**Background**

A bedroom range needs a wardrobe module with glass doors, a top shelf, a hanging rail and two drawers. It goes to homes where everything is carried upstairs and where other modules may stand against both sides. A panel-furniture workshop will make 1,500 a year. Its router cannot take a panel as long as the wardrobe is high. Two fitters assemble each wardrobe on site with hand tools.

**Goals**

- The whole hanging width can be reached at once. Open doors reach no more than 500 mm into the room from the front of the body.
- Seen from the front, the doors are glass to within 10 mm of every edge, handles apart.
- Clothes hang 1,000 mm below the rail, on hangers 500 mm wide.
- The rail and each shelf carry 20 kg, and sag less than 4 mm even after years under load.
- Each drawer carries 25 kg, opens by at least 400 mm and passes the open doors without touching.
- Doors and drawers open with 30 N or less.

**Constraints**

- To line up with its neighbours, the module is 850 mm wide, 2160 mm high and 640 mm deep over the doors, each within 5 mm. Handles and wall fixings are extra.
- It ships flat. No piece or finished door exceeds 2400 x 700 mm or 25 kg.
- It can be stood up under a 2400 mm ceiling.
- Floors may be 8 mm out of level. Levelling must be possible with modules on both sides.
- It stands unaided with both doors open and both loaded drawers fully out. It is also secured to the wall against climbing, past a skirting board 20 mm thick.
- Broken glass must not leave long, sharp pieces.

## Design

**What the stairs, the room and the load ask for**

The finished wardrobe will weigh over 100 kg, so it has to travel as panels and finished doors and go together with hand tools. The hard load cases are a shelf that stays full for years, and two 25 kg drawers hanging out in front of the feet.

**Doors that uncover everything**

Sliding doors would take no floor, but two panels in 850 mm uncover only about half the width at a time. A single hinged door would swing some 840 mm into the room. Two hinged doors, each 420 x 2110 mm, uncover everything. The handle's outer corner swings on a radius of √(421.5² + 45²) = 424 mm, so an open door reaches about 430 mm from the body.

**A frame that hides behind its glass**

A 35 mm hinge cup needs an upright about 45 mm wide, yet only 10 mm may show in front of the glass. I therefore put the structure behind the pane. One 6063 aluminium extrusion has a hollow box 45 mm wide at the rear and an 8 mm rim at the front, with a 6 mm slot between them. It is 23 mm deep, and the 12.5 mm cup fits in the box. Frameless glass would show no metal, but cup hinges would need holes in it.

The pane is 4 mm toughened glass, which breaks into small pieces. It weighs 0.414 × 2.104 × 0.004 × 2500 = 8.7 kg, and a whole door about 12.3 kg. A soft U-gasket grips its edge. The rim covers the glass by 5 mm at the sides, 6 mm at the bottom and 4 mm at the top.

**Handles and hinges in narrow gaps**

Glass covers the front of the upright, so a handle cannot be screwed on there. Its flange is screwed to the rear, a 1.5 mm web passes through the 5 mm gap between the doors, and a grip curves over the glass. Two webs leave 2 mm between them.

Each door hangs on four clip-on hinges, 620 mm apart, that open to 95°. The hinge edge stands 2.5 mm in from the side's outer face. I estimate that its corner swings out by 1.8 mm, so it should clear a neighbour by 0.7 mm, provided the hinges are set to keep those 2.5 mm. Springs in the hinges hold the doors shut against soft buffers, without a latch.

**Getting the drawers past the hinges**

Runners fixed straight to the sides would give the widest drawers. The box would then stand 13.1 mm from the side, while the hinge arms reach 21.5 mm in, and the lowest hinge is at drawer height. The drawers therefore run between two spacer walls, 666 mm apart, with 73.5 mm filler strips closing the front. The 660 mm drawer fronts pass the hinge arms by 55 mm. The fillers are wider than that clearance alone needs.

The block starts 70 mm back, behind the hinge arms, so the lowest hinges can still be set and unclipped. A scoop in each drawer front serves as the pull.

The ball runners are 450 mm long with full extension, rated at 35 kg. Load and box together come to about 32 kg. Runners of 500 mm would fit, but would move the load further out.

**Standing with everything open**

With a drawer out, its load acts 193 mm in front of the front feet, so 25 kg takes 250 × 0.193 = 48 Nm from the body's stability. I estimate 135 Nm with doors and empty drawers open, which leaves about 39 Nm with both drawers full. With 500 mm drawers less than 25 Nm would remain.

Two slotted steel angles tie the top to the wall. They slide out 25 mm to pass a skirting board, and their upright slots take 14 mm of height.

The feet have M8 studs with a hexagon socket in the top. A 4 mm key reaches them through holes in the bottom panel, so neighbours are not in the way. The front pair is reached in front of the fillers, the rear pair with the drawers lifted out. They raise a corner by up to 10 mm with the bracket's thread still fully engaged.

**Panels, shelf and rail**

The body is 18 mm melamine-faced MDF, with 25 mm for the top shelf. The board arrives finished on both faces. Cams draw the joints shut and beech dowels carry the shear. Two 4 mm backs keep the body square. A single back would be about 850 mm wide, over the 700 mm limit, so the halves meet in a PVC H-strip.

With 20 kg and its own weight, an 18 mm top shelf would sag 5 × 265 × 814³ / (384 × 3000 × 291,000) = 2.1 mm. Creep might take that to about 7 mm, past the 4 mm limit, so the top shelf is 25 mm thick. It sags 5 × 290 × 814³ / (384 × 3000 × 779,000) = 0.9 mm at first, and stays under 3 mm after creep. That costs the workshop a second board thickness and a wider edge band. The extra 7 mm lies on top, so the edge holes stay 9 mm above the underside, as in the other shelf. The cover shelf over the drawers also rests on the spacer walls, and sags about 1 mm at first and 3 mm after creep.

The rail is a 30 x 15 mm oval aluminium tube with a 1.5 mm wall, set upright. It sags 5 × 200 × 808³ / (384 × 70,000 × 10,000) = 2.0 mm and does not creep noticeably at room temperature.

**Making 1,500 a year**

Panels are sawn and bored. The 2150 mm sides are too long for the router, so they are bored in jigs, as are the 2110 mm backs. The level panels, spacer walls, drawer sides and drawer backs go on the router and then have their edges bored in a jig. ABS band, 1 mm thick, covers the edges that are seen or touched. The scooped drawer fronts cannot be banded neatly, so they are routed from MDF, primed, sanded and lacquered.

Frame, handle and rail are extrusions, sawn and anodised; frame and handle are also drilled in jigs. The frame's rear wall thickens from 2 to 3.5 mm along one line, where the screws bite. Gaskets and joining strip are plastic extrusions. Panes, hinges, runners, cams, corner connectors, rail sockets, feet, brackets, buffers, dowels and screws are bought.

**Putting it together**

Doors are finished at the factory. Gaskets go round the pane, the cross members are tapped on, and the uprights follow from the sides with their corner connectors, so the glass never has to slide along a gasket.

On site the drawer block is built first, with the fillers dowelled and glued to its spacer walls. The block, top shelf and top join one side, then the other side closes the body. The cover shelf's cams sit in front of the fillers and near the open back, where a screwdriver reaches them. The back and wall brackets follow, and the body is stood up. Rail, drawers and doors go in last.

**Check against the brief**

- **Module size:** met, at 850 x 2160 x 641 mm including the joining strip, which stands 1 mm behind the back.
- **Access and reach:** met. Both doors uncover the full width and reach about 430 mm out.
- **Frame over the glass:** met, at 8 mm.
- **Hanging room:** met, with 1,150 mm below the rail and about 305 mm before and behind its centre.
- **Shelf and rail sag:** met by the rail at 2.0 mm and, by estimate, by both shelves at about 3 mm after years under load. Whether the shelf joints and rail sockets hold 20 kg is to be tested.
- **Drawers:** travel is met at 450 mm, and clearance at 55 mm. The 25 kg load is within the runner rating; the joints are to be tested.
- **30 N to open:** to be tested, as it depends on the hinge springs and runner detents.
- **Flat pieces:** met. The largest is 2150 x 610 mm, and a bare side weighs about 18 kg.
- **Standing it up:** met. Its longest diagonal is at most √(2220² + 617²) = 2304 mm.
- **Levelling and skirting:** met, at 10 mm and 25 mm.
- **Standing unaided:** met by estimate with 39 Nm in hand, to be tested. Wall brackets are provided; their hold against climbing is to be tested, and the wall screws must suit the wall.
- **Safe breakage:** met by the toughened glass.

Two weak spots remain. The cam bolts have only 11 mm of thread in MDF, so their pull-out needs a test. Where two modules adjoin, neighbouring doors opened together meet at their handles just short of a right angle; the drawers still pass. Nothing in the model softens that knock yet, so each grip must get a soft pad.

design.py (build123d, millimetres) builds the pieces and their assembly, and ends with product, the parts list, where each made piece names the folder of its shop programs. Its other words: bodies: what moves as one, the first standing still; joins: how the copies of a body hold; joints: a tree, each at 0 in the pose drawn; flexible: thin and springy; stops: copies that meet at the end of a range; loops: pins that close a linkage; order: each copy with the way it comes from, and how far; show: about six seconds of the product at work; comes_out: pulls right out; carries: the load of its use; yearly: how many are made in a year; spec: the ratings, loads, sizes and flows of such a product. Part 1 of 2:

FILE: design.py
"""Wardrobe with two tinted glass doors, a top shelf, a hanging rail and two drawers."""
from build123d import *

# Body. y = 0 is the front edge of the sides.
WIDTH, HEIGHT, DEPTH = 850, 2160, 640
BOARD = 18
SHELF_T = 25  # the top shelf, which would creep too far at 18
EDGING_T, EDGING_R = 1, 0.8  # ABS band on the edges that are seen or touched
BACK_T, DOOR_T, DOOR_AIR = 4, 23, 2
FLOOR_GAP, PLINTH_H, SETBACK = 10, 40, 12
INNER = WIDTH - 2 * BOARD
SIDE_X = INNER / 2
SIDE_D = DEPTH - DOOR_T - DOOR_AIR - BACK_T
SIDE_H, BASE_Z = HEIGHT - FLOOR_GAP, FLOOR_GAP + PLINTH_H
BOTTOM_Z, COVER_Z, SHELF_Z, TOP_Z = BASE_Z + BOARD / 2, 550, 1804, HEIGHT - BOARD / 2
DECK_Z, DECK_Y = (BOTTOM_Z, COVER_Z, SHELF_Z, TOP_Z), (0, SETBACK, SETBACK, 0)
PLINTH_Y = (SETBACK + BOARD / 2, SIDE_D - SETBACK - BOARD / 2)
PLINTH_Z = FLOOR_GAP + PLINTH_H / 2

# Cam joints, dowels and screws on the 32 mm system; a hole is (diameter, depth).
PITCH, FIRST_ROW = 32, 37
CAM_D, CAM_H, CAM_REACH = 15, 13, 34
CAM_Y = (FIRST_ROW + PITCH, FIRST_ROW + 16 * PITCH)
COVER_CAM_Y = (CAM_Y[0] - PITCH, CAM_Y[1] + PITCH)  # turned from below: in front of the fillers, and through the open back
DOWEL_Y = (CAM_Y[0] + PITCH, CAM_Y[1] - PITCH)
PLINTH_DOWEL_X = (-5 * PITCH, 5 * PITCH)
DOWEL_D, DOWEL_L, DOWEL_IN, DOWEL_ROOM = 8, 30, 11, 1  # room at each end; an upright dowel stands in the lower hole
BOLT_D, BOLT_IN = 6, 11
CAM_BORE, BOLT_BORE, BOLT_PILOT = (CAM_D, CAM_H + 0.5), (8, 30), (5, BOLT_IN + 1)
DOWEL_FACE, DOWEL_EDGE = (DOWEL_D, DOWEL_IN + DOWEL_ROOM), (DOWEL_D, DOWEL_L - DOWEL_IN + DOWEL_ROOM)
FITTING_T, SCREW_PILOT = 2, (2.5, 14.5)

# Back: two halves in a joining strip, screwed to the rear edges
STRIP_W, STRIP_T, STRIP_RELIEF = 16, 1, 1.5
STRIP_L = TOP_Z - BOTTOM_Z - BOARD - 3  # between bottom and top, with room to grow when warm
BACK_W, BACK_H = WIDTH / 2 - 2, HEIGHT - BASE_Z
BACK_SCREW_X, BACK_SCREW_Z, BACK_PILOT = (90, 270), range(145, HEIGHT, 6 * PITCH), (2, 17)
BACK_SCREWS = [(x, z) for x in BACK_SCREW_X for z in DECK_Z] + [(SIDE_X + BOARD / 2, z) for z in BACK_SCREW_Z]
SIDE_BOLTS = [(y, z) for z in DECK_Z for y in (COVER_CAM_Y if z == COVER_Z else CAM_Y)]
SIDE_DOWELS = [(y, z) for y in DOWEL_Y for z in DECK_Z] + [(y, PLINTH_Z) for y in PLINTH_Y]

# Feet, rail and wall brackets
FOOT_IN, FRONT_FOOT_Y, PAD_FLATS = 18, 47, 17
REAR_FOOT_X = 300  # on the rear plinth, between the spacer walls: they are set with the drawers lifted out
FOOT_SOCKET, KEY_HOLE = (4, 6), (10, BOARD)  # a 4 mm hex key turns each foot through a hole in the bottom
PAD_H, STUD_D, STUD_L, STUD_PITCH, NUT_H = 6, 8, 25, 1.25, 10
FOOT_TRAVEL = (PAD_H + FITTING_T - FLOOR_GAP, STUD_L - 1)  # from screwed home to off its thread; it levels up to 10
FOOT_SCREWS = ((-11, 14), (11, 14))
RAIL_W, RAIL_H, RAIL_L, RAIL_Y, RAIL_Z = 15, 30, INNER - 6, SIDE_D / 2, 1724  # standard 30 x 15 oval wardrobe rail
RAIL_WALL, SOCKET_SCREWS = 1.5, [(FITTING_T, 0, z) for z in (0, PITCH)]
ANCHOR_X, ANCHOR_SCREW_Y = (-300, 300), (-25, -25 - PITCH)
ANCHOR_L, ANCHOR_W, ANCHOR_H = 100, 40, 60
ANCHOR_REACH, ANCHOR_LIFT = 25, 14  # its slots bridge a skirting board and take up the levelling

# Drawer block
OPENING = 666
FRONT_Y = 70  # the block stands behind the lowest hinges, so that they can be set and unclipped
FRONT_W, FRONT_H, FRONT_Z, FRONT_EDGE_R = OPENING - 6, 200, (84, 321), 2
SCOOP_TOP, SCOOP_FOOT, SCOOP_H, SCOOP_R = 515, 435, 75, 25
BLOCK_Y, BLOCK_Z = FRONT_Y + BOARD, (BOTTOM_Z + COVER_Z) / 2
BLOCK_H = COVER_Z - BOTTOM_Z - BOARD
SPACER_X, FILLER_W = (OPENING + BOARD) / 2, (INNER - OPENING) / 2
SPACER_D, SPACER_CAM_Y = 500, (FIRST_ROW + 3 * PITCH, CAM_Y[1])
SPACER_DOWEL_Y = (SPACER_CAM_Y[0] + PITCH, SPACER_CAM_Y[1] - PITCH)
FILLER_GAP, FILLER_DOWEL_Z = 0.5, (-5 * PITCH, 0, 5 * PITCH)
FILLER_H = BLOCK_H - 2 * FILLER_GAP
RUNNER_T, RUNNER_H, RUNNER_Z = 12.7, 45, 60  # standard side-mounted full-extension ball runner
RUNNER_BACK, RUNNER_STEP = 2, FITTING_T + 0.1  # set back from the drawer front; each member lies within the last
RUNNER_ROOM = RUNNER_T + 0.4  # it binds in less than its own width
RUNNER_SCREW_Y = [FIRST_ROW + n * PITCH for n in (0, 7, 11)]
SLIDER_SCREW_Y = [FIRST_ROW + n * PITCH for n in (0, 5, 10)]
BOX_L, BOX_H, BOX_UP = 450, 130, 5  # short enough for the body to stand with both drawers full and out
TRAVEL = BOX_L
BOX_X = OPENING / 2 - RUNNER_ROOM - BOARD / 2
BOX_INNER = 2 * BOX_X - BOARD
BOX_CAM_Z, BOX_SCREW_Z, BOX_PILOT = 104, (35, 105), (2.8, 28)
BOX_DOWEL_Z = (BOX_CAM_Z - 2 * PITCH, BOX_CAM_Z - PITCH)
TRAY_T, GROOVE_W, GROOVE_D, GROOVE_Z = 12, 12.6, 8, 12

# Doors. A door's origin is on its hinge edge, on the rear face, at mid height.
DOOR_GAP = 5
REVEAL = DOOR_GAP / 2  # the door's corner swings out by 1.8, so it clears a module or wall beside it
OVERLAY = BOARD - REVEAL
DOOR_W, DOOR_H, DOOR_Z = WIDTH / 2 - DOOR_GAP, HEIGHT - BASE_Z, (HEIGHT + BASE_Z) / 2
FRAME_W, RIM_W = 45, 8
WALL, REAR_WALL, SLOT_FLOOR, GLASS_T, GASKET_T = 1.5, 2, 1.2, 4, 1
SLOT_W = GLASS_T + 2 * GASKET_T
GLASS_Y = -DOOR_T + WALL + SLOT_W / 2
HOLLOW_T = DOOR_T - SLOT_W - 2 * WALL - REAR_WALL
GASKET_D, GASKET_WALL, BEAD_R = 5, 0.8, 0.4  # the slot squeezes wall and bead by a sixth
GLASS_ROOM = 1  # behind the gasket at each side; the pane stands on the lowest, and has twice that above
GASKET_W, GASKET_H = (size - 2 * (SLOT_FLOOR + GLASS_ROOM) for size in (DOOR_W, DOOR_H))
PANE_W, PANE_H = GASKET_W - 2 * GASKET_WALL, GASKET_H - 2 * GASKET_WALL
RIB_X, RIB_W, RIB_T = FRAME_W / 2 + 6, 10, 3.5  # the rear wall is thicker along its line of screws
KEY_L, KEY_PLAY, KEY_SCREW_AT = 85, 0.2, (50, 72)
KEY_T = REAR_WALL + HOLLOW_T - RIB_T - 2 * KEY_PLAY
KEY_SCREWS = [p for at in KEY_SCREW_AT for p in ((at, 0, RIB_X), (RIB_X, 0, at))]
HANDLE_L, HANDLE_W, HANDLE_R = 150, 17, 9
HANDLE_OUT, HANDLE_FLANGE, HANDLE_SCREWS = 22, 37, ((RIB_X, -48), (RIB_X, 48))
BUFFER_IN = 40

# Concealed hinges: standard 35 mm cup with the 48/6 screw pattern
HINGE_PITCH = 620
HINGE_Z = [HINGE_PITCH * (n - 1.5) for n in range(4)]
CUP_D, CUP_H, CUP_X, CUP_FLANGE = 35, 12.5, FRAME_W / 2, 1
CUP_SCREWS = [(RIB_X, z) for z in (-24, 24)]
SADDLE_H, SADDLE_L, SADDLE_W, SADDLE_ROOT = 12, 36, 12, 8  # the plate's dovetail, onto which the arm slides
PLATE_SCREWS = [(FITTING_T, 0, z) for z in (-PITCH / 2, PITCH / 2)]
CATCH_H, CATCH_L, CATCH_Y = 0.6, 3, 12  # the arm's sprung catch drops into a notch in the plate
ARM_W, INNER_LINK_W, OUTER_LINK_W, LINK_T, PIN_D, PLAY = 14.6, 12, 6, 4, 2.4, 0.05
INNER_LINK = ((24.5, 3.5), (23, -3.5), (12, -6), (10.5, -1.5))  # pin in the arm, two knees, pin in the cup
OUTER_LINK = ((34.5, -9), (16, -9))  # pin in the arm, pin in the cup
DOOR_SWING, LINK_SWING = 95, 74  # door and inner link turn opposite ways, until the link meets the cup's rim
UNFOLD = DOOR_SWING + LINK_SWING  # the door's turn on that link
CUP_NECK, CUP_WELL, CUP_FLOOR = 14.65, 15, 0.8  # the cup's hollow, from its centre; the neck's end is the stop
TAPPING_PILOT = (2.8, RIB_T)

X, Y, Z = Vector(1, 0, 0), Vector(0, 1, 0), Vector(0, 0, 1)
MIN, MID, MAX = Align.MIN, Align.CENTER, Align.MAX
BOTH, HANDS = (-1, 1), ("Left", "Right")


def facing(normal, points):
    """Places at the points, with z along the normal."""
    return [Plane(point, z_dir=normal).location for point in points]


def bore(hole, normal, points):
    """Holes in the face that has this outward normal."""
    with Locations(*facing(normal, points)):
        Cylinder(hole[0] / 2, hole[1], align=(MID, MID, MAX), mode=Mode.SUBTRACT)


def countersink(screw_d, normal, points, depth=FITTING_T):
    """Clearance holes for countersunk wood screws."""
    bore((screw_d + 0.5, depth), normal, points)
    with Locations(*facing(normal, points)):
        Cone(screw_d / 2, screw_d, screw_d / 2, align=(MID, MID, MAX), mode=Mode.SUBTRACT)


def cam_seats(edge, face, points):
    """Where the cams show on a panel's face, for bolts that enter its edge at the points."""
    return [Vector(point) - edge * CAM_REACH + face * BOARD / 2 for point in points]


def cam_bores(edge, face, points):
    bore(BOLT_BORE, edge, points)
    bore(CAM_BORE, face, cam_seats(edge, face, points))


# Body

def make_left_side():
    with BuildPart() as side:
        with Locations((0, EDGING_T, FLOOR_GAP)):
            Box(BOARD, SIDE_D - EDGING_T, SIDE_H, align=(MAX, MIN, MIN))
        bore(BOLT_PILOT, X, [(0, y, z) for y, z in SIDE_BOLTS])
        bore(DOWEL_FACE, X, [(0, y, z) for y, z in SIDE_DOWELS])
        bore(SCREW_PILOT, X, [(0, FIRST_ROW, DOOR_Z + z + s * PITCH / 2) for z in HINGE_Z for s in BOTH])
        bore(SCREW_PILOT, X, [(0, RAIL_Y, RAIL_Z + z) for z in (0, PITCH)])
        bore(SCREW_PILOT, X, [(0, FRONT_FOOT_Y + y, FLOOR_GAP + z) for y, z in FOOT_SCREWS])
        bore(BACK_PILOT, Y, [(-BOARD / 2, SIDE_D, z) for z in BACK_SCREW_Z])
    return side.part


def make_right_side():
    return mirror(make_left_side(), Plane.YZ)


def deck(setback, cam_face, cam_y=CAM_Y, board=BOARD):
    """A level panel between the sides. The shelves are set back, and relieved for the joining strip.
    A thicker board grows upward, so its holes keep their height above the underside."""
    with BuildPart() as panel:
        with BuildSketch(Plane.XY.offset(-BOARD / 2)):
            with Locations((0, SIDE_D)):
                Rectangle(INNER, SIDE_D - setback - EDGING_T, align=(MID, MAX))
            if setback:
                with Locations((0, SIDE_D - STRIP_RELIEF)):
                    SlotOverall(2 * STRIP_W, 12, align=(MID, MIN), mode=Mode.SUBTRACT)
        extrude(amount=board)
        for s in BOTH:
            bore(DOWEL_EDGE, s * X, [(s * SIDE_X, y, 0) for y in DOWEL_Y])
            bore(BACK_PILOT, Y, [(s * x, SIDE_D, 0) for x in BACK_SCREW_X])
            cam_bores(s * X, cam_face, [(s * SIDE_X, y, 0) for y in cam_y])
    return panel.part


def spacer_holes(face):
    """Holes in a deck for the bolts and dowels of both spacer walls."""
    for hole, row in ((BOLT_PILOT, SPACER_CAM_Y), (DOWEL_FACE, SPACER_DOWEL_Y)):
        bore(hole, face, [(s * SPACER_X, y, face.Z * BOARD / 2) for s in BOTH for y in row])


def make_top():
    with BuildPart() as top:
        add(deck(0, Z))
        bore(SCREW_PILOT, Z, [(x, SIDE_D + BACK_T + y, BOARD / 2) for x in ANCHOR_X for y in ANCHOR_SCREW_Y])
    return top.part


def make_top_shelf():
    return deck(SETBACK, -Z, board=SHELF_T)


def make_bottom():
    with BuildPart() as bottom:
        add(deck(0, -Z))
        spacer_holes(Z)
        bore(DOWEL_FACE, -Z, [(x, y, -BOARD / 2) for x in PLINTH_DOWEL_X for y in PLINTH_Y])
        bore(KEY_HOLE, Z, [(stud.position.X, stud.position.Y, BOARD / 2) for stud in STUDS])
    return bottom.part


def make_cover_shelf():
    with BuildPart() as cover:
        add(deck(SETBACK, -Z, COVER_CAM_Y))
        spacer_holes(-Z)
    return cover.part


def make_plinth():
    with BuildPart() as plinth:
        Box(INNER, BOARD, PLINTH_H)
        bore(DOWEL_EDGE, Z, [(x, 0, PLINTH_H / 2) for x in PLINTH_DOWEL_X])
        for s in BOTH:
            bore(DOWEL_EDGE, s * X, [(s * SIDE_X, 0, 0)])
    return plinth.part


def make_rear_plinth():
    with BuildPart() as plinth:
        add(make_plinth())
        bore(SCREW_PILOT, -Y, [(s * REAR_FOOT_X + x, -BOARD / 2, z - PLINTH_H / 2) for s in BOTH for x, z in FOOT_SCREWS])
    return plinth.part


def edging_section(board=BOARD):
    """Trimmed flush with both faces of the board, and rounded. y = 0 is its outer face."""
    with BuildSketch() as section:
        Rectangle(board, EDGING_T, align=(MID, MIN))
        fillet(section.vertices().group_by(Axis.Y)[0], EDGING_R)
    return section.sketch


def edging(length, board=BOARD):
    with BuildPart() as band:
        extrude(edging_section(board), amount=length / 2, both=True)
    return band.part


def make_side_edging():
    return edging(SIDE_H)


def make_shelf_edging():
    return edging(INNER)


def make_top_shelf_edging():
    return edging(INNER, SHELF_T)


def make_left_back():
    with BuildPart() as back:
        with Locations((-STRIP_T / 2, 0, 0)):
            Box(BACK_W, BACK_T, BACK_H, align=(MAX, MID, MID))
        countersink(3, Y, [(-x, BACK_T / 2, z - DOOR_Z) for x, z in BACK_SCREWS], BACK_T)
    return back.part


def make_right_back():
    return mirror(make_left_back(), Plane.YZ)


def strip_section():
    """An H whose lips pinch the two halves of the back."""
    root, lip = BACK_T / 2 + 0.2, BACK_T / 2 - 0.2
    with BuildSketch() as section:
        RectangleRounded(STRIP_W, BACK_T + 2 * STRIP_T, 0.5)
        with PolarLocations(STRIP_T / 2, 2):
            Polygon((0, -root), (STRIP_W / 2, -lip), (STRIP_W / 2, lip), (0, root), align=None, mode=Mode.SUBTRACT)
    return section.sketch


def make_joining_strip():
    with BuildPart() as strip:
        extrude(strip_section(), amount=STRIP_L / 2, both=True)
    return strip.part


def rail_section():
    with BuildSketch() as section:
        SlotOverall(RAIL_H, RAIL_W)
        SlotOverall(RAIL_H - 2 * RAIL_WALL, RAIL_W - 2 * RAIL_WALL, mode=Mode.SUBTRACT)
    return section.sketch


def make_hanging_rail():
    with BuildPart() as rail:
        extrude(rail_section(), amount=RAIL_L / 2, both=True)
    return rail.part


# Drawer block

def make_left_spacer():
    with BuildPart() as spacer:
        with Locations((0, BLOCK_Y, 0)):
            Box(BOARD, SPACER_D, BLOCK_H, align=(MID, MIN, MID))
        for s in BOTH:
            cam_bores(s * Z, X, [(0, y, s * BLOCK_H / 2) for y in SPACER_CAM_Y])
            bore(DOWEL_EDGE, s * Z, [(0, y, s * BLOCK_H / 2) for y in SPACER_DOWEL_Y])
        bore(DOWEL_EDGE, -Y, [(0, BLOCK_Y, z) for z in FILLER_DOWEL_Z])
        bore(SCREW_PILOT, X, [(BOARD / 2, BLOCK_Y + y, z + BOX_UP + RUNNER_Z - BLOCK_Z)
                              for y in RUNNER_SCREW_Y for z in FRONT_Z])
    return spacer.part


def make_right_spacer():
    return mirror(make_left_spacer(), Plane.YZ)


def make_filler():
    with BuildPart() as filler:
        with Locations((-EDGING_T, 0, 0)):
            Box(FILLER_W - FILLER_GAP - EDGING_T, BOARD, FILLER_H, align=(MAX, MAX, MID))
        bore(DOWEL_FACE, Y, [(-BOARD / 2, 0, z) for z in FILLER_DOWEL_Z])
    return filler.part


def make_filler_edging():
    return edging(FILLER_H)


def make_drawer_front():
    with BuildPart() as front:
        with BuildSketch(Plane.XZ) as outline:
            with Locations((0, FRONT_H - BOX_UP)):
                Rectangle(FRONT_W, FRONT_H, align=(MID, MAX))
                Polygon((-SCOOP_TOP / 2, 0), (-SCOOP_FOOT / 2, -SCOOP_H), (SCOOP_FOOT / 2, -SCOOP_H),
                        (SCOOP_TOP / 2, 0), align=None, mode=Mode.SUBTRACT)
            fillet(outline.vertices().sort_by(Axis.X)[2:-2], SCOOP_R)
        extrude(amount=BOARD)
        fillet(front.faces().sort_by(Axis.Y)[0].edges(), FRONT_EDGE_R)
        with BuildSketch(Plane.XZ):
            with Locations((0, GROOVE_Z)):
                SlotOverall(BOX_INNER + 2 * GROOVE_D + GROOVE_W, GROOVE_W, align=(MID, MIN))
        extrude(amount=GROOVE_D, mode=Mode.SUBTRACT)
        bore(BOLT_PILOT, Y, [(s * BOX_X, 0, BOX_CAM_Z) for s in BOTH])
        bore(DOWEL_FACE, Y, [(s * BOX_X, 0, z) for s in BOTH for z in BOX_DOWEL_Z])
    return front.part


def make_left_drawer_side():
    with BuildPart() as side:
        Box(BOARD, BOX_L, BOX_H - EDGING_T, align=(MID, MIN, MIN))
        with Locations((BOARD / 2, 0, GROOVE_Z)):
            Box(GROOVE_D, BOX_L, GROOVE_W, align=(MAX, MIN, MIN), mode=Mode.SUBTRACT)
        cam_bores(-Y, X, [(0, 0, BOX_CAM_Z)])
        bore(DOWEL_EDGE, -Y, [(0, 0, z) for z in BOX_DOWEL_Z])
        bore(SCREW_PILOT, -X, [(-BOARD / 2, y, RUNNER_Z) for y in SLIDER_SCREW_Y])
        countersink(4, -X, [(-BOARD / 2, BOX_L - BOARD / 2, z) for z in BOX_SCREW_Z], BOARD)
    return side.part


def make_right_drawer_side():
    return mirror(make_left_drawer_side(), Plane.YZ)


def make_drawer_back():
    with BuildPart() as back:
        Box(BOX_INNER, BOARD, BOX_H - EDGING_T, align=(MID, MID, MIN))
        with Locations((0, -BOARD / 2, GROOVE_Z)):
            Box(BOX_INNER, GROOVE_D, GROOVE_W, align=(MID, MIN, MIN), mode=Mode.SUBTRACT)
        for s in BOTH:
            bore(BOX_PILOT, s * X, [(s * BOX_INNER / 2, 0, z) for z in BOX_SCREW_Z])
    return back.part


def make_drawer_side_edging():
    return edging(BOX_L)


def make_drawer_back_edging():
    return edging(BOX_INNER)


def make_drawer_bottom():
    """It ends 0.5 short of the floor of each groove."""
    with BuildPart() as tray:
        Box(BOX_INNER + 2 * GROOVE_D - 1, BOX_L - BOARD + 2 * GROOVE_D - 1, TRAY_T, align=(MID, MID, MIN))
    return tray.part


# Doors

def frame_section():
    """A hollow box behind the glass, and a narrow rim before it."""
    with BuildSketch() as section:
        Rectangle(FRAME_W, DOOR_T - WALL - SLOT_W, align=(MIN, MAX))
        Rectangle(RIM_W, DOOR_T, align=(MIN, MAX))
        with Locations((SLOT_FLOOR, GLASS_Y)):
            Rectangle(RIM_W, SLOT_W, align=(MIN, MID), mode=Mode.SUBTRACT)
        outer, slot_floor, rim, inner = section.vertices().group_by(Axis.X)
        fillet(outer + rim + inner, 0.6)
        with Locations((WALL, -REAR_WALL)):
            RectangleRounded(FRAME_W - 2 * WALL, HOLLOW_T, 0.4, align=(MIN, MAX), mode=Mode.SUBTRACT)
        with Locations((RIB_X, 0)):
            RectangleRounded(RIB_W, RIB_T, 1, align=(MID, MAX))
    return section.sketch


def gasket_section():
    """A U round the pane's edge, with a bead against each face. Its round heels lead it into the slot."""
    with BuildSketch() as section:
        Rectangle(GASKET_D, SLOT_W, align=(MIN, MID))
        fillet(section.vertices().group_by(Axis.X)[0], GASKET_WALL)
        with Locations((GASKET_WALL, 0)):
            Rectangle(GASKET_D, SLOT_W - 2 * GASKET_WALL, align=(MIN, MID), mode=Mode.SUBTRACT)
        with Locations((GASKET_D - 1, 0)), GridLocations(0, SLOT_W - 2 * GASKET_WALL, 1, 2):
            Circle(BEAD_R)
    return section.sketch


def mitred(section, length):
    with BuildPart() as bar:
        extrude(section, amount=length / 2, both=True)
        for s in BOTH:
            split(bisect_by=Plane((0, 0, s * length / 2), z_dir=(1, 0, s)), keep=Keep.BOTTOM)
    return bar.part


def frame_member(length):
    with BuildPart() as member:
        add(mitred(frame_section(), length))
        bore((4.5, RIB_T), Y, [(RIB_X, 0, s * (length / 2 - at)) for s in BOTH for at in KEY_SCREW_AT])
    return member.part


def make_hinge_upright():
    with BuildPart() as upright:
        add(frame_member(DOOR_H))
        bore((CUP_D, RIB_T), Y, [(CUP_X, 0, z) for z in HINGE_Z])
        bore(TAPPING_PILOT, Y, [(x, 0, hinge + z) for hinge in HINGE_Z for x, z in CUP_SCREWS])
    return upright.part

def make_meeting_upright():
    with BuildPart() as upright:
        add(frame_member(DOOR_H))
        bore(TAPPING_PILOT, Y, [(x, 0, z) for x, z in HANDLE_SCREWS])
    return upright.part


def make_cross_member():
    return frame_member(DOOR_W)


def make_long_gasket():
    return mitred(gasket_section(), GASKET_H)


def make_short_gasket():
    return mitred(gasket_section(), GASKET_W)

def handle_section():
    """A flange behind the upright, a web in the door gap, and a grip that curves over the glass."""
    with BuildSketch() as section:
        with Locations((-WALL, WALL)):
            Rectangle(HANDLE_FLANGE, WALL, align=(MIN, MAX))
            Rectangle(WALL, WALL + DOOR_T + HANDLE_OUT, align=(MIN, MAX))
        with Locations((-WALL, -DOOR_T - HANDLE_OUT)):
            Rectangle(HANDLE_W, WALL, align=(MIN, MIN))
        outer, inner, lip, flange = section.vertices().group_by(Axis.X)
        fillet(lip + flange + outer.sort_by(Axis.Y)[1:], 0.6)
        fillet(section.vertices().group_by(Axis.X)[0].sort_by(Axis.Y)[0], HANDLE_R)
        fillet(section.vertices().sort_by_distance((0, -DOOR_T - HANDLE_OUT))[0], HANDLE_R - WALL)
    return section.sketch


def make_handle():
    with BuildPart() as handle:
        extrude(handle_section(), amount=HANDLE_L / 2, both=True)
        bore((4, WALL), Y, [(x, WALL, z) for x, z in HANDLE_SCREWS])
    return handle.part



def make_pane():
    with BuildPart() as pane:
        Box(PANE_W, GLASS_T, PANE_H)
    return pane.part


def make_corner_connector():
    edge = WALL + KEY_PLAY
    with BuildPart() as key:
        with Locations((edge, -RIB_T, edge)):
            Box(KEY_L, KEY_T, FRAME_W - 2 * edge, align=(MIN, MAX, MIN))
            Box(FRAME_W - 2 * edge, KEY_T, KEY_L, align=(MIN, MAX, MIN))
        chamfer(key.edges().filter_by(Plane.XZ), 0.5)
        bore((4, DOOR_T), Y, KEY_SCREWS)
    return key.part


def make_hinge_cup():
    deep = CUP_FLANGE + CUP_H - CUP_FLOOR
    with BuildPart() as cup:
        with BuildSketch(Plane.XZ), Locations((CUP_X, 0)):
            Circle(CUP_D / 2 - 0.1)
        extrude(amount=CUP_H)
        with BuildSketch(Plane.XZ):
            with Locations((CUP_X, 0)):
                Circle(CUP_D / 2 + 1.5)
            with Locations((RIB_X, 0)):
                SlotOverall(62, 18, rotation=90)
        extrude(amount=-CUP_FLANGE)
        with Locations((CUP_X, CUP_FLANGE, 0)):
            Box(CUP_NECK, deep, INNER_LINK_W + PLAY, align=(MAX, MAX, MID), mode=Mode.SUBTRACT)
            Box(CUP_WELL, deep, ARM_W + 0.6, align=(MIN, MAX, MID), mode=Mode.SUBTRACT)
        with Locations(INNER_LINK[-1], OUTER_LINK[-1]):
            Cylinder(PIN_D / 2, ARM_W)
        with Locations(INNER_LINK[-1]):
            Cylinder(PIN_D, OUTER_LINK_W + 0.2, mode=Mode.SUBTRACT)
        bore((4, CUP_FLANGE), Y, [(x, CUP_FLANGE, z) for x, z in CUP_SCREWS])
    return cup.part


def hinge_saddle():
    """A dovetail, notched for the barb that rides over it as the arm is pushed home."""
    with BuildPart() as saddle:
        with BuildSketch(Plane.XZ):
            Polygon((0, -SADDLE_ROOT / 2), (SADDLE_H, -SADDLE_W / 2), (SADDLE_H, SADDLE_W / 2), (0, SADDLE_ROOT / 2), align=None)
        extrude(amount=SADDLE_L / 2, both=True)
        with BuildSketch(), Locations((SADDLE_H, CATCH_Y)):
            Polygon((0, 0), (0, CATCH_L), (-CATCH_H, 0), align=None)
        extrude(amount=SADDLE_W / 2, both=True, mode=Mode.SUBTRACT)
    return saddle.part


def make_hinge_arm():
    saddle = hinge_saddle()
    with BuildPart() as arm:
        with BuildSketch() as cheek:
            Polygon((32, -11.5), (37, -11.5), (37, 36), (32, 57), (22, 57), (22, 1.5), (32, 1.5), align=None)
            fillet(cheek.vertices(), 2)
        extrude(amount=ARM_W / 2, both=True)
        with Locations((OVERLAY, INNER_LINK[0][1] + LINK_T, 0)):
            Box(FRAME_W, FRAME_W, INNER_LINK_W + PLAY, align=(MIN, MAX, MID), mode=Mode.SUBTRACT)
        with Locations(INNER_LINK[0], OUTER_LINK[0]):
            Cylinder(PIN_D / 2, ARM_W)
        with Locations((OVERLAY, DOOR_AIR + FIRST_ROW, 0)):
            add(saddle, mode=Mode.SUBTRACT)
    return arm.part


def link_outline(points):
    with BuildSketch() as outline:
        for start, end in zip(points, points[1:]):
            SlotCenterPoint((Vector(start) + end) / 2, end, LINK_T)
        with Locations(points[0], points[-1]):
            Circle((PIN_D + PLAY) / 2, mode=Mode.SUBTRACT)
    return outline.sketch


def make_inner_hinge_link():
    """A fork, between whose cheeks the outer link passes."""
    with BuildPart() as link:
        extrude(link_outline(INNER_LINK), amount=INNER_LINK_W / 2, both=True)
        with Locations((CUP_X, CUP_FLANGE)):
            Box(CUP_D, CUP_H, OUTER_LINK_W + PLAY, align=(MID, MAX, MID), mode=Mode.SUBTRACT)
    return link.part


def make_outer_hinge_link():
    with BuildPart() as link:
        extrude(link_outline(OUTER_LINK), amount=OUTER_LINK_W / 2, both=True)
    return link.part


def make_hinge_plate():
    with BuildPart() as plate:
        with BuildSketch(Plane.YZ):
            SlotCenterToCenter(PITCH, 16, rotation=90)
        extrude(amount=FITTING_T)
        add(hinge_saddle())
        countersink(3.5, X, PLATE_SCREWS)
    return plate.part


def runner_channel(depth, steps_in):
    height = RUNNER_H - 2 * steps_in * RUNNER_STEP
    with BuildPart() as channel:
        with Locations((0, RUNNER_BACK, 0)):
            Box(depth, BOX_L, height, align=(MIN, MIN, MID))
        with Locations((FITTING_T, RUNNER_BACK, 0)):
            Box(depth, BOX_L, height - 2 * FITTING_T, align=(MIN, MIN, MID), mode=Mode.SUBTRACT)
    return channel.part


def make_runner_track():
    with BuildPart() as track:
        add(runner_channel(RUNNER_T - FITTING_T, 0))
        countersink(3.5, X, [(FITTING_T, y, 0) for y in RUNNER_SCREW_Y])
    return track.part


def make_runner_middle():
    """The track's screws are driven through its holes."""
    with BuildPart() as middle:
        add(runner_channel(RUNNER_T - FITTING_T - RUNNER_STEP, 1))
        bore((10, FITTING_T), X, [(FITTING_T, y, 0) for y in RUNNER_SCREW_Y])
    return middle.part


def make_runner_slider():
    with BuildPart() as slider:
        add(runner_channel(RUNNER_ROOM - 2 * RUNNER_STEP, 2))
        countersink(3.5, X, [(FITTING_T, y, 0) for y in SLIDER_SCREW_Y])
    return slider.part


def make_rail_socket():
    with BuildPart() as socket:
        with BuildSketch(Plane.YZ), Locations((0, -RAIL_H / 2 - FITTING_T)):
            RectangleRounded(RAIL_W + 2 * FITTING_T, 58, 9, align=(MID, MIN))
        extrude(amount=10)
        with BuildSketch(Plane.YZ.offset(FITTING_T)):
            with Locations((0, -RAIL_H / 2)):
                RectangleRounded(RAIL_W + 0.3, 60, RAIL_W / 2, align=(MID, MIN))
            with Locations((0, RAIL_H / 2)):
                Rectangle(RAIL_H, RAIL_H, align=(MID, MIN))
        extrude(amount=10, mode=Mode.SUBTRACT)
        countersink(3.5, X, SOCKET_SCREWS)
    return socket.part


def make_foot_bracket():
    """Its lip carries the side or the rear plinth, and its housing the bottom."""
    with BuildPart() as bracket:
        Box(FITTING_T, 32, PLINTH_H, align=(MIN, MID, MIN))
        Box(FOOT_IN + STUD_D, 14, PLINTH_H, align=(MIN, MID, MIN))
        with Locations((FOOT_IN + STUD_D, 0, 0)):
            Box(38, 32, FITTING_T, align=(MAX, MID, MAX))
        bore((STUD_D + 1, PLINTH_H - NUT_H), Z, [(FOOT_IN, 0, PLINTH_H)])
        bore((STUD_D, NUT_H + FITTING_T), Z, [(FOOT_IN, 0, NUT_H)])
        countersink(3.5, X, [(FITTING_T, y, z) for y, z in FOOT_SCREWS])
    return bracket.part


def make_levelling_foot():
    with BuildPart() as foot:
        with BuildSketch() as pad:
            RegularPolygon(PAD_FLATS / 2, 6, major_radius=False)
            fillet(pad.vertices(), 2)
        extrude(amount=PAD_H)
        Cylinder(STUD_D / 2, PAD_H + STUD_L, align=(MID, MID, MIN))
        with BuildSketch(Plane.XY.offset(PAD_H + STUD_L)):
            RegularPolygon(FOOT_SOCKET[0] / 2, 6, major_radius=False)
        extrude(amount=-FOOT_SOCKET[1], mode=Mode.SUBTRACT)
    return foot.part


def make_wall_bracket():
    """It slides out to the wall. Its short leg stands high enough for a drill to pass over the top."""
    near, far = ANCHOR_SCREW_Y[0], ANCHOR_SCREW_Y[1] - ANCHOR_REACH
    with BuildPart() as bracket:
        with Locations((0, FITTING_T, 0)):
            Box(ANCHOR_W, ANCHOR_L, FITTING_T, align=(MID, MAX, MIN))
            Box(ANCHOR_W, FITTING_T, ANCHOR_H, align=(MID, MAX, MIN))
        fillet(bracket.edges().filter_by(Axis.X).group_by(Axis.Z)[0].sort_by(Axis.Y)[-1], FITTING_T)
        with BuildSketch():
            SlotCenterPoint((0, (near + far) / 2), (0, near), 4.5)
        extrude(amount=FITTING_T, mode=Mode.SUBTRACT)
        with BuildSketch(Plane.XZ), Locations((0, ANCHOR_H - ANCHOR_LIFT)):
            SlotCenterToCenter(ANCHOR_LIFT, 5.5, rotation=90)
        extrude(amount=-FITTING_T, mode=Mode.SUBTRACT)
    return bracket.part


def make_cam():
    """Locked: the bolt's neck lies in the slot at +x, half a turn from the mouth."""
    with BuildPart() as cam:
        Cylinder(CAM_D / 2 - 0.1, CAM_H, align=(MID, MID, MAX))
        with PolarLocations(0, 2, angular_range=180):
            Box(7, 1.4, 6, mode=Mode.SUBTRACT)
        with Locations((0, 0, -CAM_H)):
            Cylinder(5, 7.5, align=(MID, MID, MIN), mode=Mode.SUBTRACT)
            Box(CAM_D, 6.5, 7.5, align=(MAX, MID, MIN), mode=Mode.SUBTRACT)
        with Locations((0, 2, -BOARD / 2)):
            Box(CAM_D, CAM_D, 3.7, align=(MID, MAX, MID), mode=Mode.SUBTRACT)
    return cam.part


def make_cam_bolt():
    with BuildPart() as bolt:
        Cylinder(BOLT_D / 2, BOLT_IN, align=(MID, MID, MAX))
        Cylinder(3.8, CAM_REACH - 9, align=(MID, MID, MIN))
        Cylinder(1.8, CAM_REACH, align=(MID, MID, MIN))
        with Locations((0, 0, CAM_REACH)):
            Cylinder(3, 4, align=(MID, MID, MAX))
    return bolt.part


def make_dowel():
    with BuildPart() as dowel:
        with Locations((0, 0, -DOWEL_IN)):
            Cylinder(DOWEL_D / 2, DOWEL_L, align=(MID, MID, MIN))
        chamfer(dowel.edges().filter_by(GeomType.CIRCLE), 1)
    return dowel.part


def turned(*outline):
    with BuildPart() as part:
        with BuildSketch(Plane.XZ):
            Polygon(*outline, align=None)
        revolve()
    return part.part


def make_wood_screw(d, length):
    return turned((0, -length), (d / 2, 1.2 * d - length), (d / 2, -d / 2), (d, 0), (0, 0))


def make_bracket_screw():
    return turned((0, -16), (2, -11), (2, 0), (4, 0), (4, 1.6), (2.5, 3), (0, 3))


def make_tapping_screw():
    return turned((0, -9.5), (0.35, -9.5), (1.75, -6.7), (1.75, 0), (3.3, 0), (3.3, 1.7), (2.2, 2.9), (0, 2.9))


def make_connector_screw():
    return turned((0, -12), (2, -12), (2, 0), (4, 0), (4, 1.6), (2.5, 3.1), (0, 3.1))


def make_buffer():
    return turned((0, -DOOR_AIR), (3.35, -DOOR_AIR), (4, 0), (0, 0))


# Where the copies go: left before right, lower before upper.

def on(parents, places):
    return [parent * place for parent in parents for place in places]


def cams_at(edge, face, points):
    return [Plane(seat, x_dir=edge, z_dir=face).location for seat in cam_seats(edge, face, points)]


def on_sides(y, z):
    """A place on the inner face of each side, with x pointing inward."""
    return [Pos(s * SIDE_X, y, z) * Rot(Z=90 + 90 * s) for s in BOTH]


def left_and_right(width):
    """A place on each upright edge of a rectangle, with x pointing inward."""
    return [Pos(X=s * width / 2) * Rot(Y=90 + 90 * s) for s in BOTH]


def low_and_high(height):
    return [Pos(Z=s * height / 2) * Rot(Y=90 * s) for s in BOTH]


DOORS = on([Pos(0, -DOOR_AIR, DOOR_Z)], left_and_right(WIDTH - 2 * REVEAL))
MEETING_EDGES = on(DOORS, [Pos(X=DOOR_W) * Rot(Y=180)])
UPRIGHTS = [edge for pair in zip(DOORS, MEETING_EDGES) for edge in pair]
FRAMES = [Pos(s * (DOOR_W + DOOR_GAP) / 2, -DOOR_AIR, DOOR_Z) for s in BOTH]
PANES = on(FRAMES, [Pos(0, GLASS_Y, -GLASS_ROOM)])
CORNERS = on(UPRIGHTS, [Pos(Z=-DOOR_H / 2), Pos(Z=DOOR_H / 2) * Rot(Y=90)])
HINGES = on(DOORS, [Pos(Z=z) for z in HINGE_Z])
BUFFERS = facing(-Y, [(s * BUFFER_IN, -DOOR_AIR, z) for s in BOTH for z in (BOTTOM_Z, TOP_Z)])
PLATES = [hinge * Pos(OVERLAY, DOOR_AIR + FIRST_ROW) for hinge in HINGES]
SOCKETS = on_sides(RAIL_Y, RAIL_Z)
FEET = on_sides(FRONT_FOOT_Y, FLOOR_GAP) + [Pos(s * REAR_FOOT_X, PLINTH_Y[1] - BOARD / 2, FLOOR_GAP) * Rot(Z=-90) for s in BOTH]
STUDS = on(FEET, [Pos(FOOT_IN, 0, -FLOOR_GAP)])
ANCHORS = [Pos(x, SIDE_D + BACK_T, HEIGHT) for x in ANCHOR_X]
BACK = Pos(0, SIDE_D + BACK_T / 2, DOOR_Z)
BACK_FIXINGS = facing(Y, [(s * x, SIDE_D + BACK_T, z) for s in BOTH for x, z in BACK_SCREWS])
DRAWERS = [Pos(0, BLOCK_Y, z + BOX_UP) for z in FRONT_Z]
FILLERS = on([Pos(0, BLOCK_Y, BLOCK_Z)], left_and_right(OPENING))
SIDE_RIMS = on(DRAWERS, [Pos(s * BOX_X, BOX_L / 2, BOX_H) * Rot(X=-90) for s in BOTH])
BACK_RIMS = on(DRAWERS, [Pos(0, BOX_L - BOARD / 2, BOX_H) * Rot(-90, 90, 0)])
TRACKS = on(on(DRAWERS, [Pos(Z=RUNNER_Z)]), left_and_right(OPENING))
SLIDERS = on(TRACKS, [Pos(X=RUNNER_ROOM) * Rot(Y=180)])
BOX_SCREWS = on(DRAWERS, [place for s in BOTH for place in facing(
    s * X, [(s * (BOX_X + BOARD / 2), BOX_L - BOARD / 2, z) for z in BOX_SCREW_Z])])

# Fasteners, in the sets in which they are fitted
BOLTS, DOWELS, CAMS, SCREWS = {}, {}, {}, {}
for n, s in enumerate(BOTH):
    end = BLOCK_Z + s * BLOCK_H / 2
    BOLTS["side", n] = facing(-s * X, [(s * SIDE_X, y, z) for y, z in SIDE_BOLTS])
    BOLTS["deck", n] = facing(-s * Z, [(t * SPACER_X, y, end) for t in BOTH for y in SPACER_CAM_Y])
    BOLTS["drawer", n] = on([DRAWERS[n]], facing(Y, [(t * BOX_X, 0, BOX_CAM_Z) for t in BOTH]))
    DOWELS["side", n] = facing(-s * X, [(s * SIDE_X, y, z) for y, z in SIDE_DOWELS])
    DOWELS["deck", n] = facing(-s * Z, [(t * SPACER_X, y, end - DOWEL_ROOM) for t in BOTH for y in SPACER_DOWEL_Y])
    DOWELS["drawer", n] = on([DRAWERS[n]], facing(Y, [(t * BOX_X, 0, z) for t in BOTH for z in BOX_DOWEL_Z]))
    DOWELS["filler", n] = facing(Y, [(s * SPACER_X, BLOCK_Y, BLOCK_Z + z) for z in FILLER_DOWEL_Z])
    DOWELS["plinth", n] = facing(-Z, [(x, PLINTH_Y[n], BASE_Z - DOWEL_ROOM) for x in PLINTH_DOWEL_X])
    CAMS["side", n] = [cam for y, z in SIDE_BOLTS for cam in cams_at(s * X, Z if z == TOP_Z else -Z, [(s * SIDE_X, y, z)])]
    CAMS["deck", n] = [cam for t in BOTH for cam in cams_at(s * Z, -t * X, [(t * SPACER_X, y, end) for y in SPACER_CAM_Y])]
    CAMS["drawer", n] = [DRAWERS[n] * cam for t in BOTH for cam in cams_at(-Y, -t * X, [(t * BOX_X, 0, BOX_CAM_Z)])]
    SCREWS["side", n] = on(PLATES[4 * n:4 * n + 4], facing(X, PLATE_SCREWS)) + on([SOCKETS[n]], facing(X, SOCKET_SCREWS))
    SCREWS["track", n] = on(TRACKS[n::2], facing(X, [(FITTING_T, y, 0) for y in RUNNER_SCREW_Y]))
for n, slider in enumerate(SLIDERS):
    SCREWS["slider", n] = on([slider], facing(X, [(FITTING_T, y, 0) for y in SLIDER_SCREW_Y]))
for n, foot in enumerate(FEET):
    SCREWS["foot", n] = on([foot], facing(X, [(FITTING_T, y, z) for y, z in FOOT_SCREWS]))


def copies(piece, places):
    return [place * piece for place in places]


def every(sets):
    return [place for places in sets.values() for place in places]


if __name__ == "__main__":
    assembly = Compound(children=[
        Pos(X=-SIDE_X) * make_left_side(),  # Left side-1
        Pos(X=SIDE_X) * make_right_side(),  # Right side-1
        Pos(Z=BOTTOM_Z) * make_bottom(),  # Bottom-1
        Pos(Z=COVER_Z) * make_cover_shelf(),  # Cover shelf-1
        Pos(Z=SHELF_Z) * make_top_shelf(),  # Top shelf-1
        Pos(Z=TOP_Z) * make_top(),  # Top-1
        Pos(0, PLINTH_Y[0], PLINTH_Z) * make_plinth(),  # Plinth-1
        Pos(0, PLINTH_Y[1], PLINTH_Z) * make_rear_plinth(),  # Rear plinth-1
        *copies(make_side_edging(), [Pos(s * (SIDE_X + BOARD / 2), 0, HEIGHT - SIDE_H / 2) for s in BOTH]),  # Side edging
        *copies(make_shelf_edging(), [Pos(0, y, z) * Rot(Y=90) for y, z in zip(DECK_Y, DECK_Z) if z != SHELF_Z]),  # Shelf edging
        Pos(0, SETBACK, SHELF_Z + (SHELF_T - BOARD) / 2) * Rot(Y=90) * make_top_shelf_edging(),  # Top shelf edging-1
        BACK * make_left_back(),  # Left back-1
        BACK * make_right_back(),  # Right back-1
        BACK * make_joining_strip(),  # Joining strip-1
        Pos(0, RAIL_Y, RAIL_Z) * Rot(Y=90) * make_hanging_rail(),  # Hanging rail-1
        Pos(-SPACER_X, 0, BLOCK_Z) * make_left_spacer(),  # Left spacer-1
        Pos(SPACER_X, 0, BLOCK_Z) * make_right_spacer(),  # Right spacer-1
        *copies(make_filler(), FILLERS),  # Filler
        *copies(make_filler_edging(), on(FILLERS, [Pos(Y=-BOARD / 2) * Rot(Z=90)])),  # Filler edging
        *copies(make_drawer_front(), DRAWERS),  # Drawer front
        *copies(make_left_drawer_side(), on(DRAWERS, [Pos(X=-BOX_X)])),  # Left drawer side
        *copies(make_right_drawer_side(), on(DRAWERS, [Pos(X=BOX_X)])),  # Right drawer side
        *copies(make_drawer_back(), on(DRAWERS, [Pos(Y=BOX_L - BOARD / 2)])),  # Drawer back
        *copies(make_drawer_side_edging(), SIDE_RIMS),  # Drawer side edging

        *copies(make_drawer_back_edging(), BACK_RIMS),  # Drawer back edging
        *copies(make_drawer_bottom(), on(DRAWERS, [Pos(0, (BOX_L - BOARD) / 2, GROOVE_Z)])),  # Drawer bottom
        *copies(make_hinge_upright(), DOORS),  # Hinge upright
        *copies(make_meeting_upright(), MEETING_EDGES),  # Meeting upright
        *copies(make_cross_member(), on(FRAMES, low_and_high(DOOR_H))),  # Cross member
        *copies(make_long_gasket(), on(PANES, left_and_right(GASKET_W))),  # Long gasket

        *copies(make_short_gasket(), on(PANES, low_and_high(GASKET_H))),  # Short gasket
        *copies(make_handle(), MEETING_EDGES),  # Handle
        *copies(make_pane(), PANES),  # Pane
        *copies(make_corner_connector(), CORNERS),  # Corner connector
        *copies(make_hinge_cup(), HINGES),  # Hinge cup
        *copies(make_hinge_arm(), HINGES),  # Hinge arm
        *copies(make_inner_hinge_link(), HINGES),  # Inner hinge link
        *copies(make_outer_hinge_link(), HINGES),  # Outer hinge link
        *copies(make_hinge_plate(), PLATES),  # Hinge plate
        *copies(make_buffer(), BUFFERS),  # Buffer
        *copies(make_runner_track(), TRACKS),  # Runner track
        *copies(make_runner_middle(), on(TRACKS, [Pos(X=RUNNER_STEP)])),  # Runner middle
        *copies(make_runner_slider(), SLIDERS),  # Runner slider
        *copies(make_rail_socket(), SOCKETS),  # Rail socket
        *copies(make_foot_bracket(), FEET),  # Foot bracket
        *copies(make_levelling_foot(), STUDS),  # Levelling foot
        *copies(make_wall_bracket(), ANCHORS),  # Wall bracket
        *copies(make_cam(), every(CAMS)),  # Cam
        *copies(make_cam_bolt(), every(BOLTS)),  # Cam bolt
        *copies(make_dowel(), every(DOWELS)),  # Dowel
        *copies(make_wood_screw(3, 20), BACK_FIXINGS),  # Back screw
        *copies(make_wood_screw(3.5, 16), every(SCREWS)),  # Fitting screw
        *copies(make_wood_screw(4, 45), BOX_SCREWS),  # Drawer screw
        *copies(make_bracket_screw(), on(ANCHORS, [Pos(0, y, FITTING_T) for y in ANCHOR_SCREW_Y])),  # Bracket screw
        *copies(make_connector_screw(), on(CORNERS, facing(Y, KEY_SCREWS))),  # Connector screw
        *copies(make_tapping_screw(), on(HINGES, facing(Y, [(x, CUP_FLANGE, z) for x, z in CUP_SCREWS]))),  # Cup screw
        *copies(make_tapping_screw(), on(MEETING_EDGES, facing(Y, [(x, WALL, z) for x, z in HANDLE_SCREWS]))),  # Handle screw
    ])


def nth(piece, n, each=1):
    """Names of the n-th batch of a piece's copies, counted from 0."""
    return [f"{piece}-{n * each + k + 1}" for k in range(each)]


def fasteners(piece, *key):
    """Names of the copies in one set of fasteners."""
    sets = {"Cam bolt": BOLTS, "Dowel": DOWELS, "Cam": CAMS, "Fitting screw": SCREWS}[piece]
    keys = [k for k, places in sets.items() for _ in places]
    return [f"{piece}-{i}" for i, k in enumerate(keys, 1) if k == key]


def put(names, way=None, travel=50):
    return {"put": names, "from": list(way), "travel": travel} if way else {"put": names}


def band(panel):
    """A panel gets its edging at the factory."""
    edge, way = EDGED[panel]
    return {"group": f"banded {panel}", "steps": [put([panel]), put([edge], way)]}


def banded(*panels):
    return [f"@banded {panel}" for panel in panels]


def foot_steps(n, way):
    return [put(nth("Foot bracket", n), way), put(fasteners("Fitting screw", "foot", n), way), put(nth("Levelling foot", n), -Z)]


def pegs(kind, n):
    return fasteners("Cam bolt", kind, n) + fasteners("Dowel", kind, n)


def lock_cams(kind, n):
    """Each cam drops over its bolt's head and takes half a turn."""
    axes = [cam.z_axis for cam in CAMS[kind, n]]
    return [put([name], axis.direction, 60) | {"turn": {"at": list(axis.position), "axis": list(axis.direction), "angle": 180}}
            for name, axis in zip(fasteners("Cam", kind, n), axes)]


def door_steps(n):
    """The gaskets go round the pane. The cross members are tapped on, then the uprights, whose connectors enter them."""
    inward, uprights = -BOTH[n] * X, nth("Hinge upright", n) + nth("Meeting upright", n)
    keyed = [{"group": f"keyed {name}", "steps": [put([name]), *[
        put(nth("Corner connector", 2 * k + end), s * UPRIGHTS[k].z_axis.direction, 100) for end, s in enumerate(BOTH)]]}
        for k, name in enumerate(uprights, 2 * n)]
    edges = [put(nth(piece, k), s * way) for piece, way in (("Long gasket", X), ("Short gasket", Z), ("Cross member", Z))
             for k, s in enumerate(BOTH, 2 * n)]
    return [*keyed, {"group": DOOR_NAMES[n], "steps": [
        put(nth("Pane", n)), *edges, *[put([f"@keyed {name}"], s * inward, 100) for name, s in zip(uprights, BOTH)],
        put(nth("Connector screw", n, 16), Y), put(nth("Handle", n), inward), put(nth("Handle screw", n, 2) + nth("Buffer", n, 2), Y),
        put([name for piece in HINGE_PARTS for name in nth(piece, n, 4)], Y), put(nth("Cup screw", n, 8), Y)]}]


def drawer_steps(n):
    left, right, back = (f"{piece}-{n + 1}" for piece in ("Left drawer side", "Right drawer side", "Drawer back"))
    steps = [put(nth("Drawer front", n)), put(pegs("drawer", n), Y), put(banded(left), Y), put(banded(right), Y),
             *lock_cams("drawer", n), put(nth("Drawer bottom", n), Y, BOX_L + 20), put(banded(back), Y)]
    for k, s in enumerate(BOTH, 2 * n):
        steps += [put(nth("Drawer screw", k, 2) + nth("Runner slider", k), s * X), put(fasteners("Fitting screw", "slider", k), s * X)]
    return [band(left), band(right), band(back), {"group": DRAWER_NAMES[n], "steps": steps}]


def wall_steps(n):
    """A side and a spacer wall get their fittings on the bench."""
    hand, inward = HANDS[n], -BOTH[n] * X
    side, filler = f"{hand} side-1", f"Filler-{n + 1}"
    return [band(side), {"group": f"{hand} side", "steps": [
                put(banded(side)), put(pegs("side", n), inward), put(nth("Hinge plate", n, 4) + nth("Rail socket", n), inward),
                put(fasteners("Fitting screw", "side", n), inward), *foot_steps(n, inward)]},
            band(filler), {"group": f"{hand} spacer", "steps": [
                put([f"{hand} spacer-1"]), *[put(nth("Runner track", k) + nth("Runner middle", k), inward) for k in (n, n + 2)],
                put(fasteners("Fitting screw", "track", n), inward),
                put(fasteners("Dowel", "filler", n), -Y), put(banded(filler), -Y)]}]


def door_bodies(n):
    # The like links of a door's four hinges move alike and stand as one body
    door = DOOR_NAMES[n]
    return {door: [name for name in members(door_steps(n)) if "Hinge arm" not in name and "link" not in name],
            f"{door} inner links": nth("Inner hinge link", n, 4), f"{door} outer links": nth("Outer hinge link", n, 4)}


def hinge_pin(n, point):
    return {"at": list((HINGES[4 * n] * Pos(*point)).position), "axis": [0, 0, BOTH[n]]}


def door_joints(n):
    # A range of UNFOLD on the inner link opens the door by DOOR_SWING.
    # A spring in each hinge holds the door shut; it, the damper and the screws that set the door by 2 each way are undrawn
    door = DOOR_NAMES[n]
    inner, outer = f"{door} inner links", f"{door} outer links"
    return [{"name": inner, "type": "hinge", "on": "carcass", "moves": inner, **hinge_pin(n, INNER_LINK[0])},
            {"name": outer, "type": "hinge", "on": "carcass", "moves": outer, **hinge_pin(n, OUTER_LINK[0])},
            {"name": door, "type": "hinge", "on": inner, "moves": door, **hinge_pin(n, INNER_LINK[-1]), "range": [0, UNFOLD],
             "holds_by": nth("Hinge cup", 4 * n) + nth("Inner hinge link", 4 * n)}]


def drawer_joints(n):
    # The middle members run out of the tracks, and the drawer out of them, each by half of its travel.
    # The two middle members of a drawer move alike and stand as one body
    # Balls, detent and end stops are inside the runners, whose lever lets a drawer right out
    drawer, middles = DRAWER_NAMES[n], MIDDLE_NAMES[n]
    track, middle, slider = (f"Runner {member}-{2 * n + 1}" for member in ("track", "middle", "slider"))
    slide = {"type": "slide", "at": list((DRAWERS[n] * Pos(Z=RUNNER_Z)).position), "axis": [0, -1, 0], "range": [0, TRAVEL / 2]}
    return [{"name": middles, "on": "carcass", "moves": middles, **slide, "after": DOORS_OPEN, "holds_by": [track, middle]},
            {"name": drawer, "on": middles, "moves": drawer, **slide, "after": DOORS_OPEN | {middles: TRAVEL / 2},
             "holds_by": [middle, slider]}]


def drawn_out(n, travel):
    return {MIDDLE_NAMES[n]: travel / 2, DRAWER_NAMES[n]: travel / 2}


def members(groups):
    return [name for group in groups for step in group["steps"] for name in step["put"] if name[0] != "@"]


def made(material, finish, *names):
    return {name: {"folder": name.lower().replace(" ", "_"), "material": material, "finish": finish} for name in names}


def bought(name, material, finish, **more):
    return {"bought": name, "material": material, "finish": finish, **more}


def thread(male, d, pitch, start, end):
    return {"male": male, "d": d, "pitch": pitch, "from": start, "to": end}


DOOR_NAMES, DRAWER_NAMES = ("left door", "right door"), ("lower drawer", "upper drawer")
MIDDLE_NAMES = [f"{drawer} middle members" for drawer in DRAWER_NAMES]
FOOT_NAMES = [f"{hand.lower()} {end} foot" for end in ("front", "rear") for hand in HANDS]
DECKS = ("Bottom-1", "Cover shelf-1", "Top shelf-1", "Top-1")
EDGED = {panel: (f"{piece}-{k}", way) for piece, panels in {  # a panel's edging, and the way that it faces
    "Side edging": [(f"{hand} side-1", -Y) for hand in HANDS],
    "Shelf edging": [(panel, -Y) for panel in DECKS if panel != "Top shelf-1"],
    "Top shelf edging": [("Top shelf-1", -Y)],
    "Filler edging": [("Filler-1", X), ("Filler-2", -X)],
    "Drawer side edging": [(f"{hand} drawer side-{n}", Z) for n in (1, 2) for hand in HANDS],
    "Drawer back edging": [(panel, Z) for panel in nth("Drawer back", 0, 2)],
}.items() for k, (panel, way) in enumerate(panels, 1)}
HINGE_PARTS = {"Hinge cup": 30, "Hinge arm": 40, "Inner hinge link": 7, "Outer hinge link": 4}  # grams
DOORS_OPEN = {door: UNFOLD for door in DOOR_NAMES}
HINGE = "clip-on concealed hinge for aluminium frames, 35 mm cup, 95 deg, with closing spring and damper"
RUNNER = "full-extension ball-bearing drawer slide 45 x 450 for 12.7 to 13.5 of side room, 35 kg, with hold-in detent and release lever"

product = {
    "name": "Glass-door wardrobe",
    "yearly": 1500,
    "pieces": {
        **made("MDF", "#dcc3b6 plastic", "Left side", "Right side", "Bottom", "Cover shelf", "Top shelf", "Top", "Plinth",
               "Rear plinth", "Left back", "Right back", "Left spacer", "Right spacer", "Filler",
               "Left drawer side", "Right drawer side", "Drawer back", "Drawer bottom"),  # the board comes faced with melamine
        **made("MDF", "#dcc3b6 paint", "Drawer front"),
        **made("ABS", "#dcc3b6 plastic", "Side edging", "Shelf edging", "Top shelf edging", "Filler edging", "Drawer side edging", "Drawer back edging"),
        **made("aluminium 6063-T6", "#c9a68e anodised aluminium", "Hinge upright", "Meeting upright", "Cross member", "Handle", "Hanging rail"),
        **made("TPE", "clear", "Long gasket", "Short gasket"),
        "Joining strip": {"folder": "joining_strip", "material": "PVC", "finish": "#dcc3b6 plastic", "flexible": True},
        "Pane": bought(f"toughened bronze-tinted glass 4 mm, edges ground to {PANE_W:g} x {PANE_H:g}, +1 -0", "glass", "#8a6244 tinted glass"),
        "Corner connector": bought("corner connector for 45 mm aluminium door frames", "zinc", "nickel", grams=70,
                                   threads=[thread(False, 4, 0.7, [x, -RIB_T, z], [x, -RIB_T - KEY_T, z]) for x, _, z in KEY_SCREWS]),
        **{piece: bought(HINGE, "steel", "nickel", grams=grams) for piece, grams in HINGE_PARTS.items()},
        "Hinge plate": bought("clip mounting plate for concealed hinges, 37/32", "steel", "nickel", grams=20),
        "Runner track": bought(RUNNER, "steel", "zinc steel", grams=220),
        "Runner middle": bought(RUNNER, "steel", "zinc steel", grams=160),
        "Runner slider": bought(RUNNER, "steel", "zinc steel", grams=110),
        "Rail socket": bought("socket for 30 x 15 oval wardrobe rail", "zinc", "nickel"),
        "Foot bracket": bought("levelling-foot bracket M8 with lip", "steel", "zinc steel",
                               threads=[thread(False, STUD_D, STUD_PITCH, [FOOT_IN, 0, -FITTING_T], [FOOT_IN, 0, NUT_H])]),
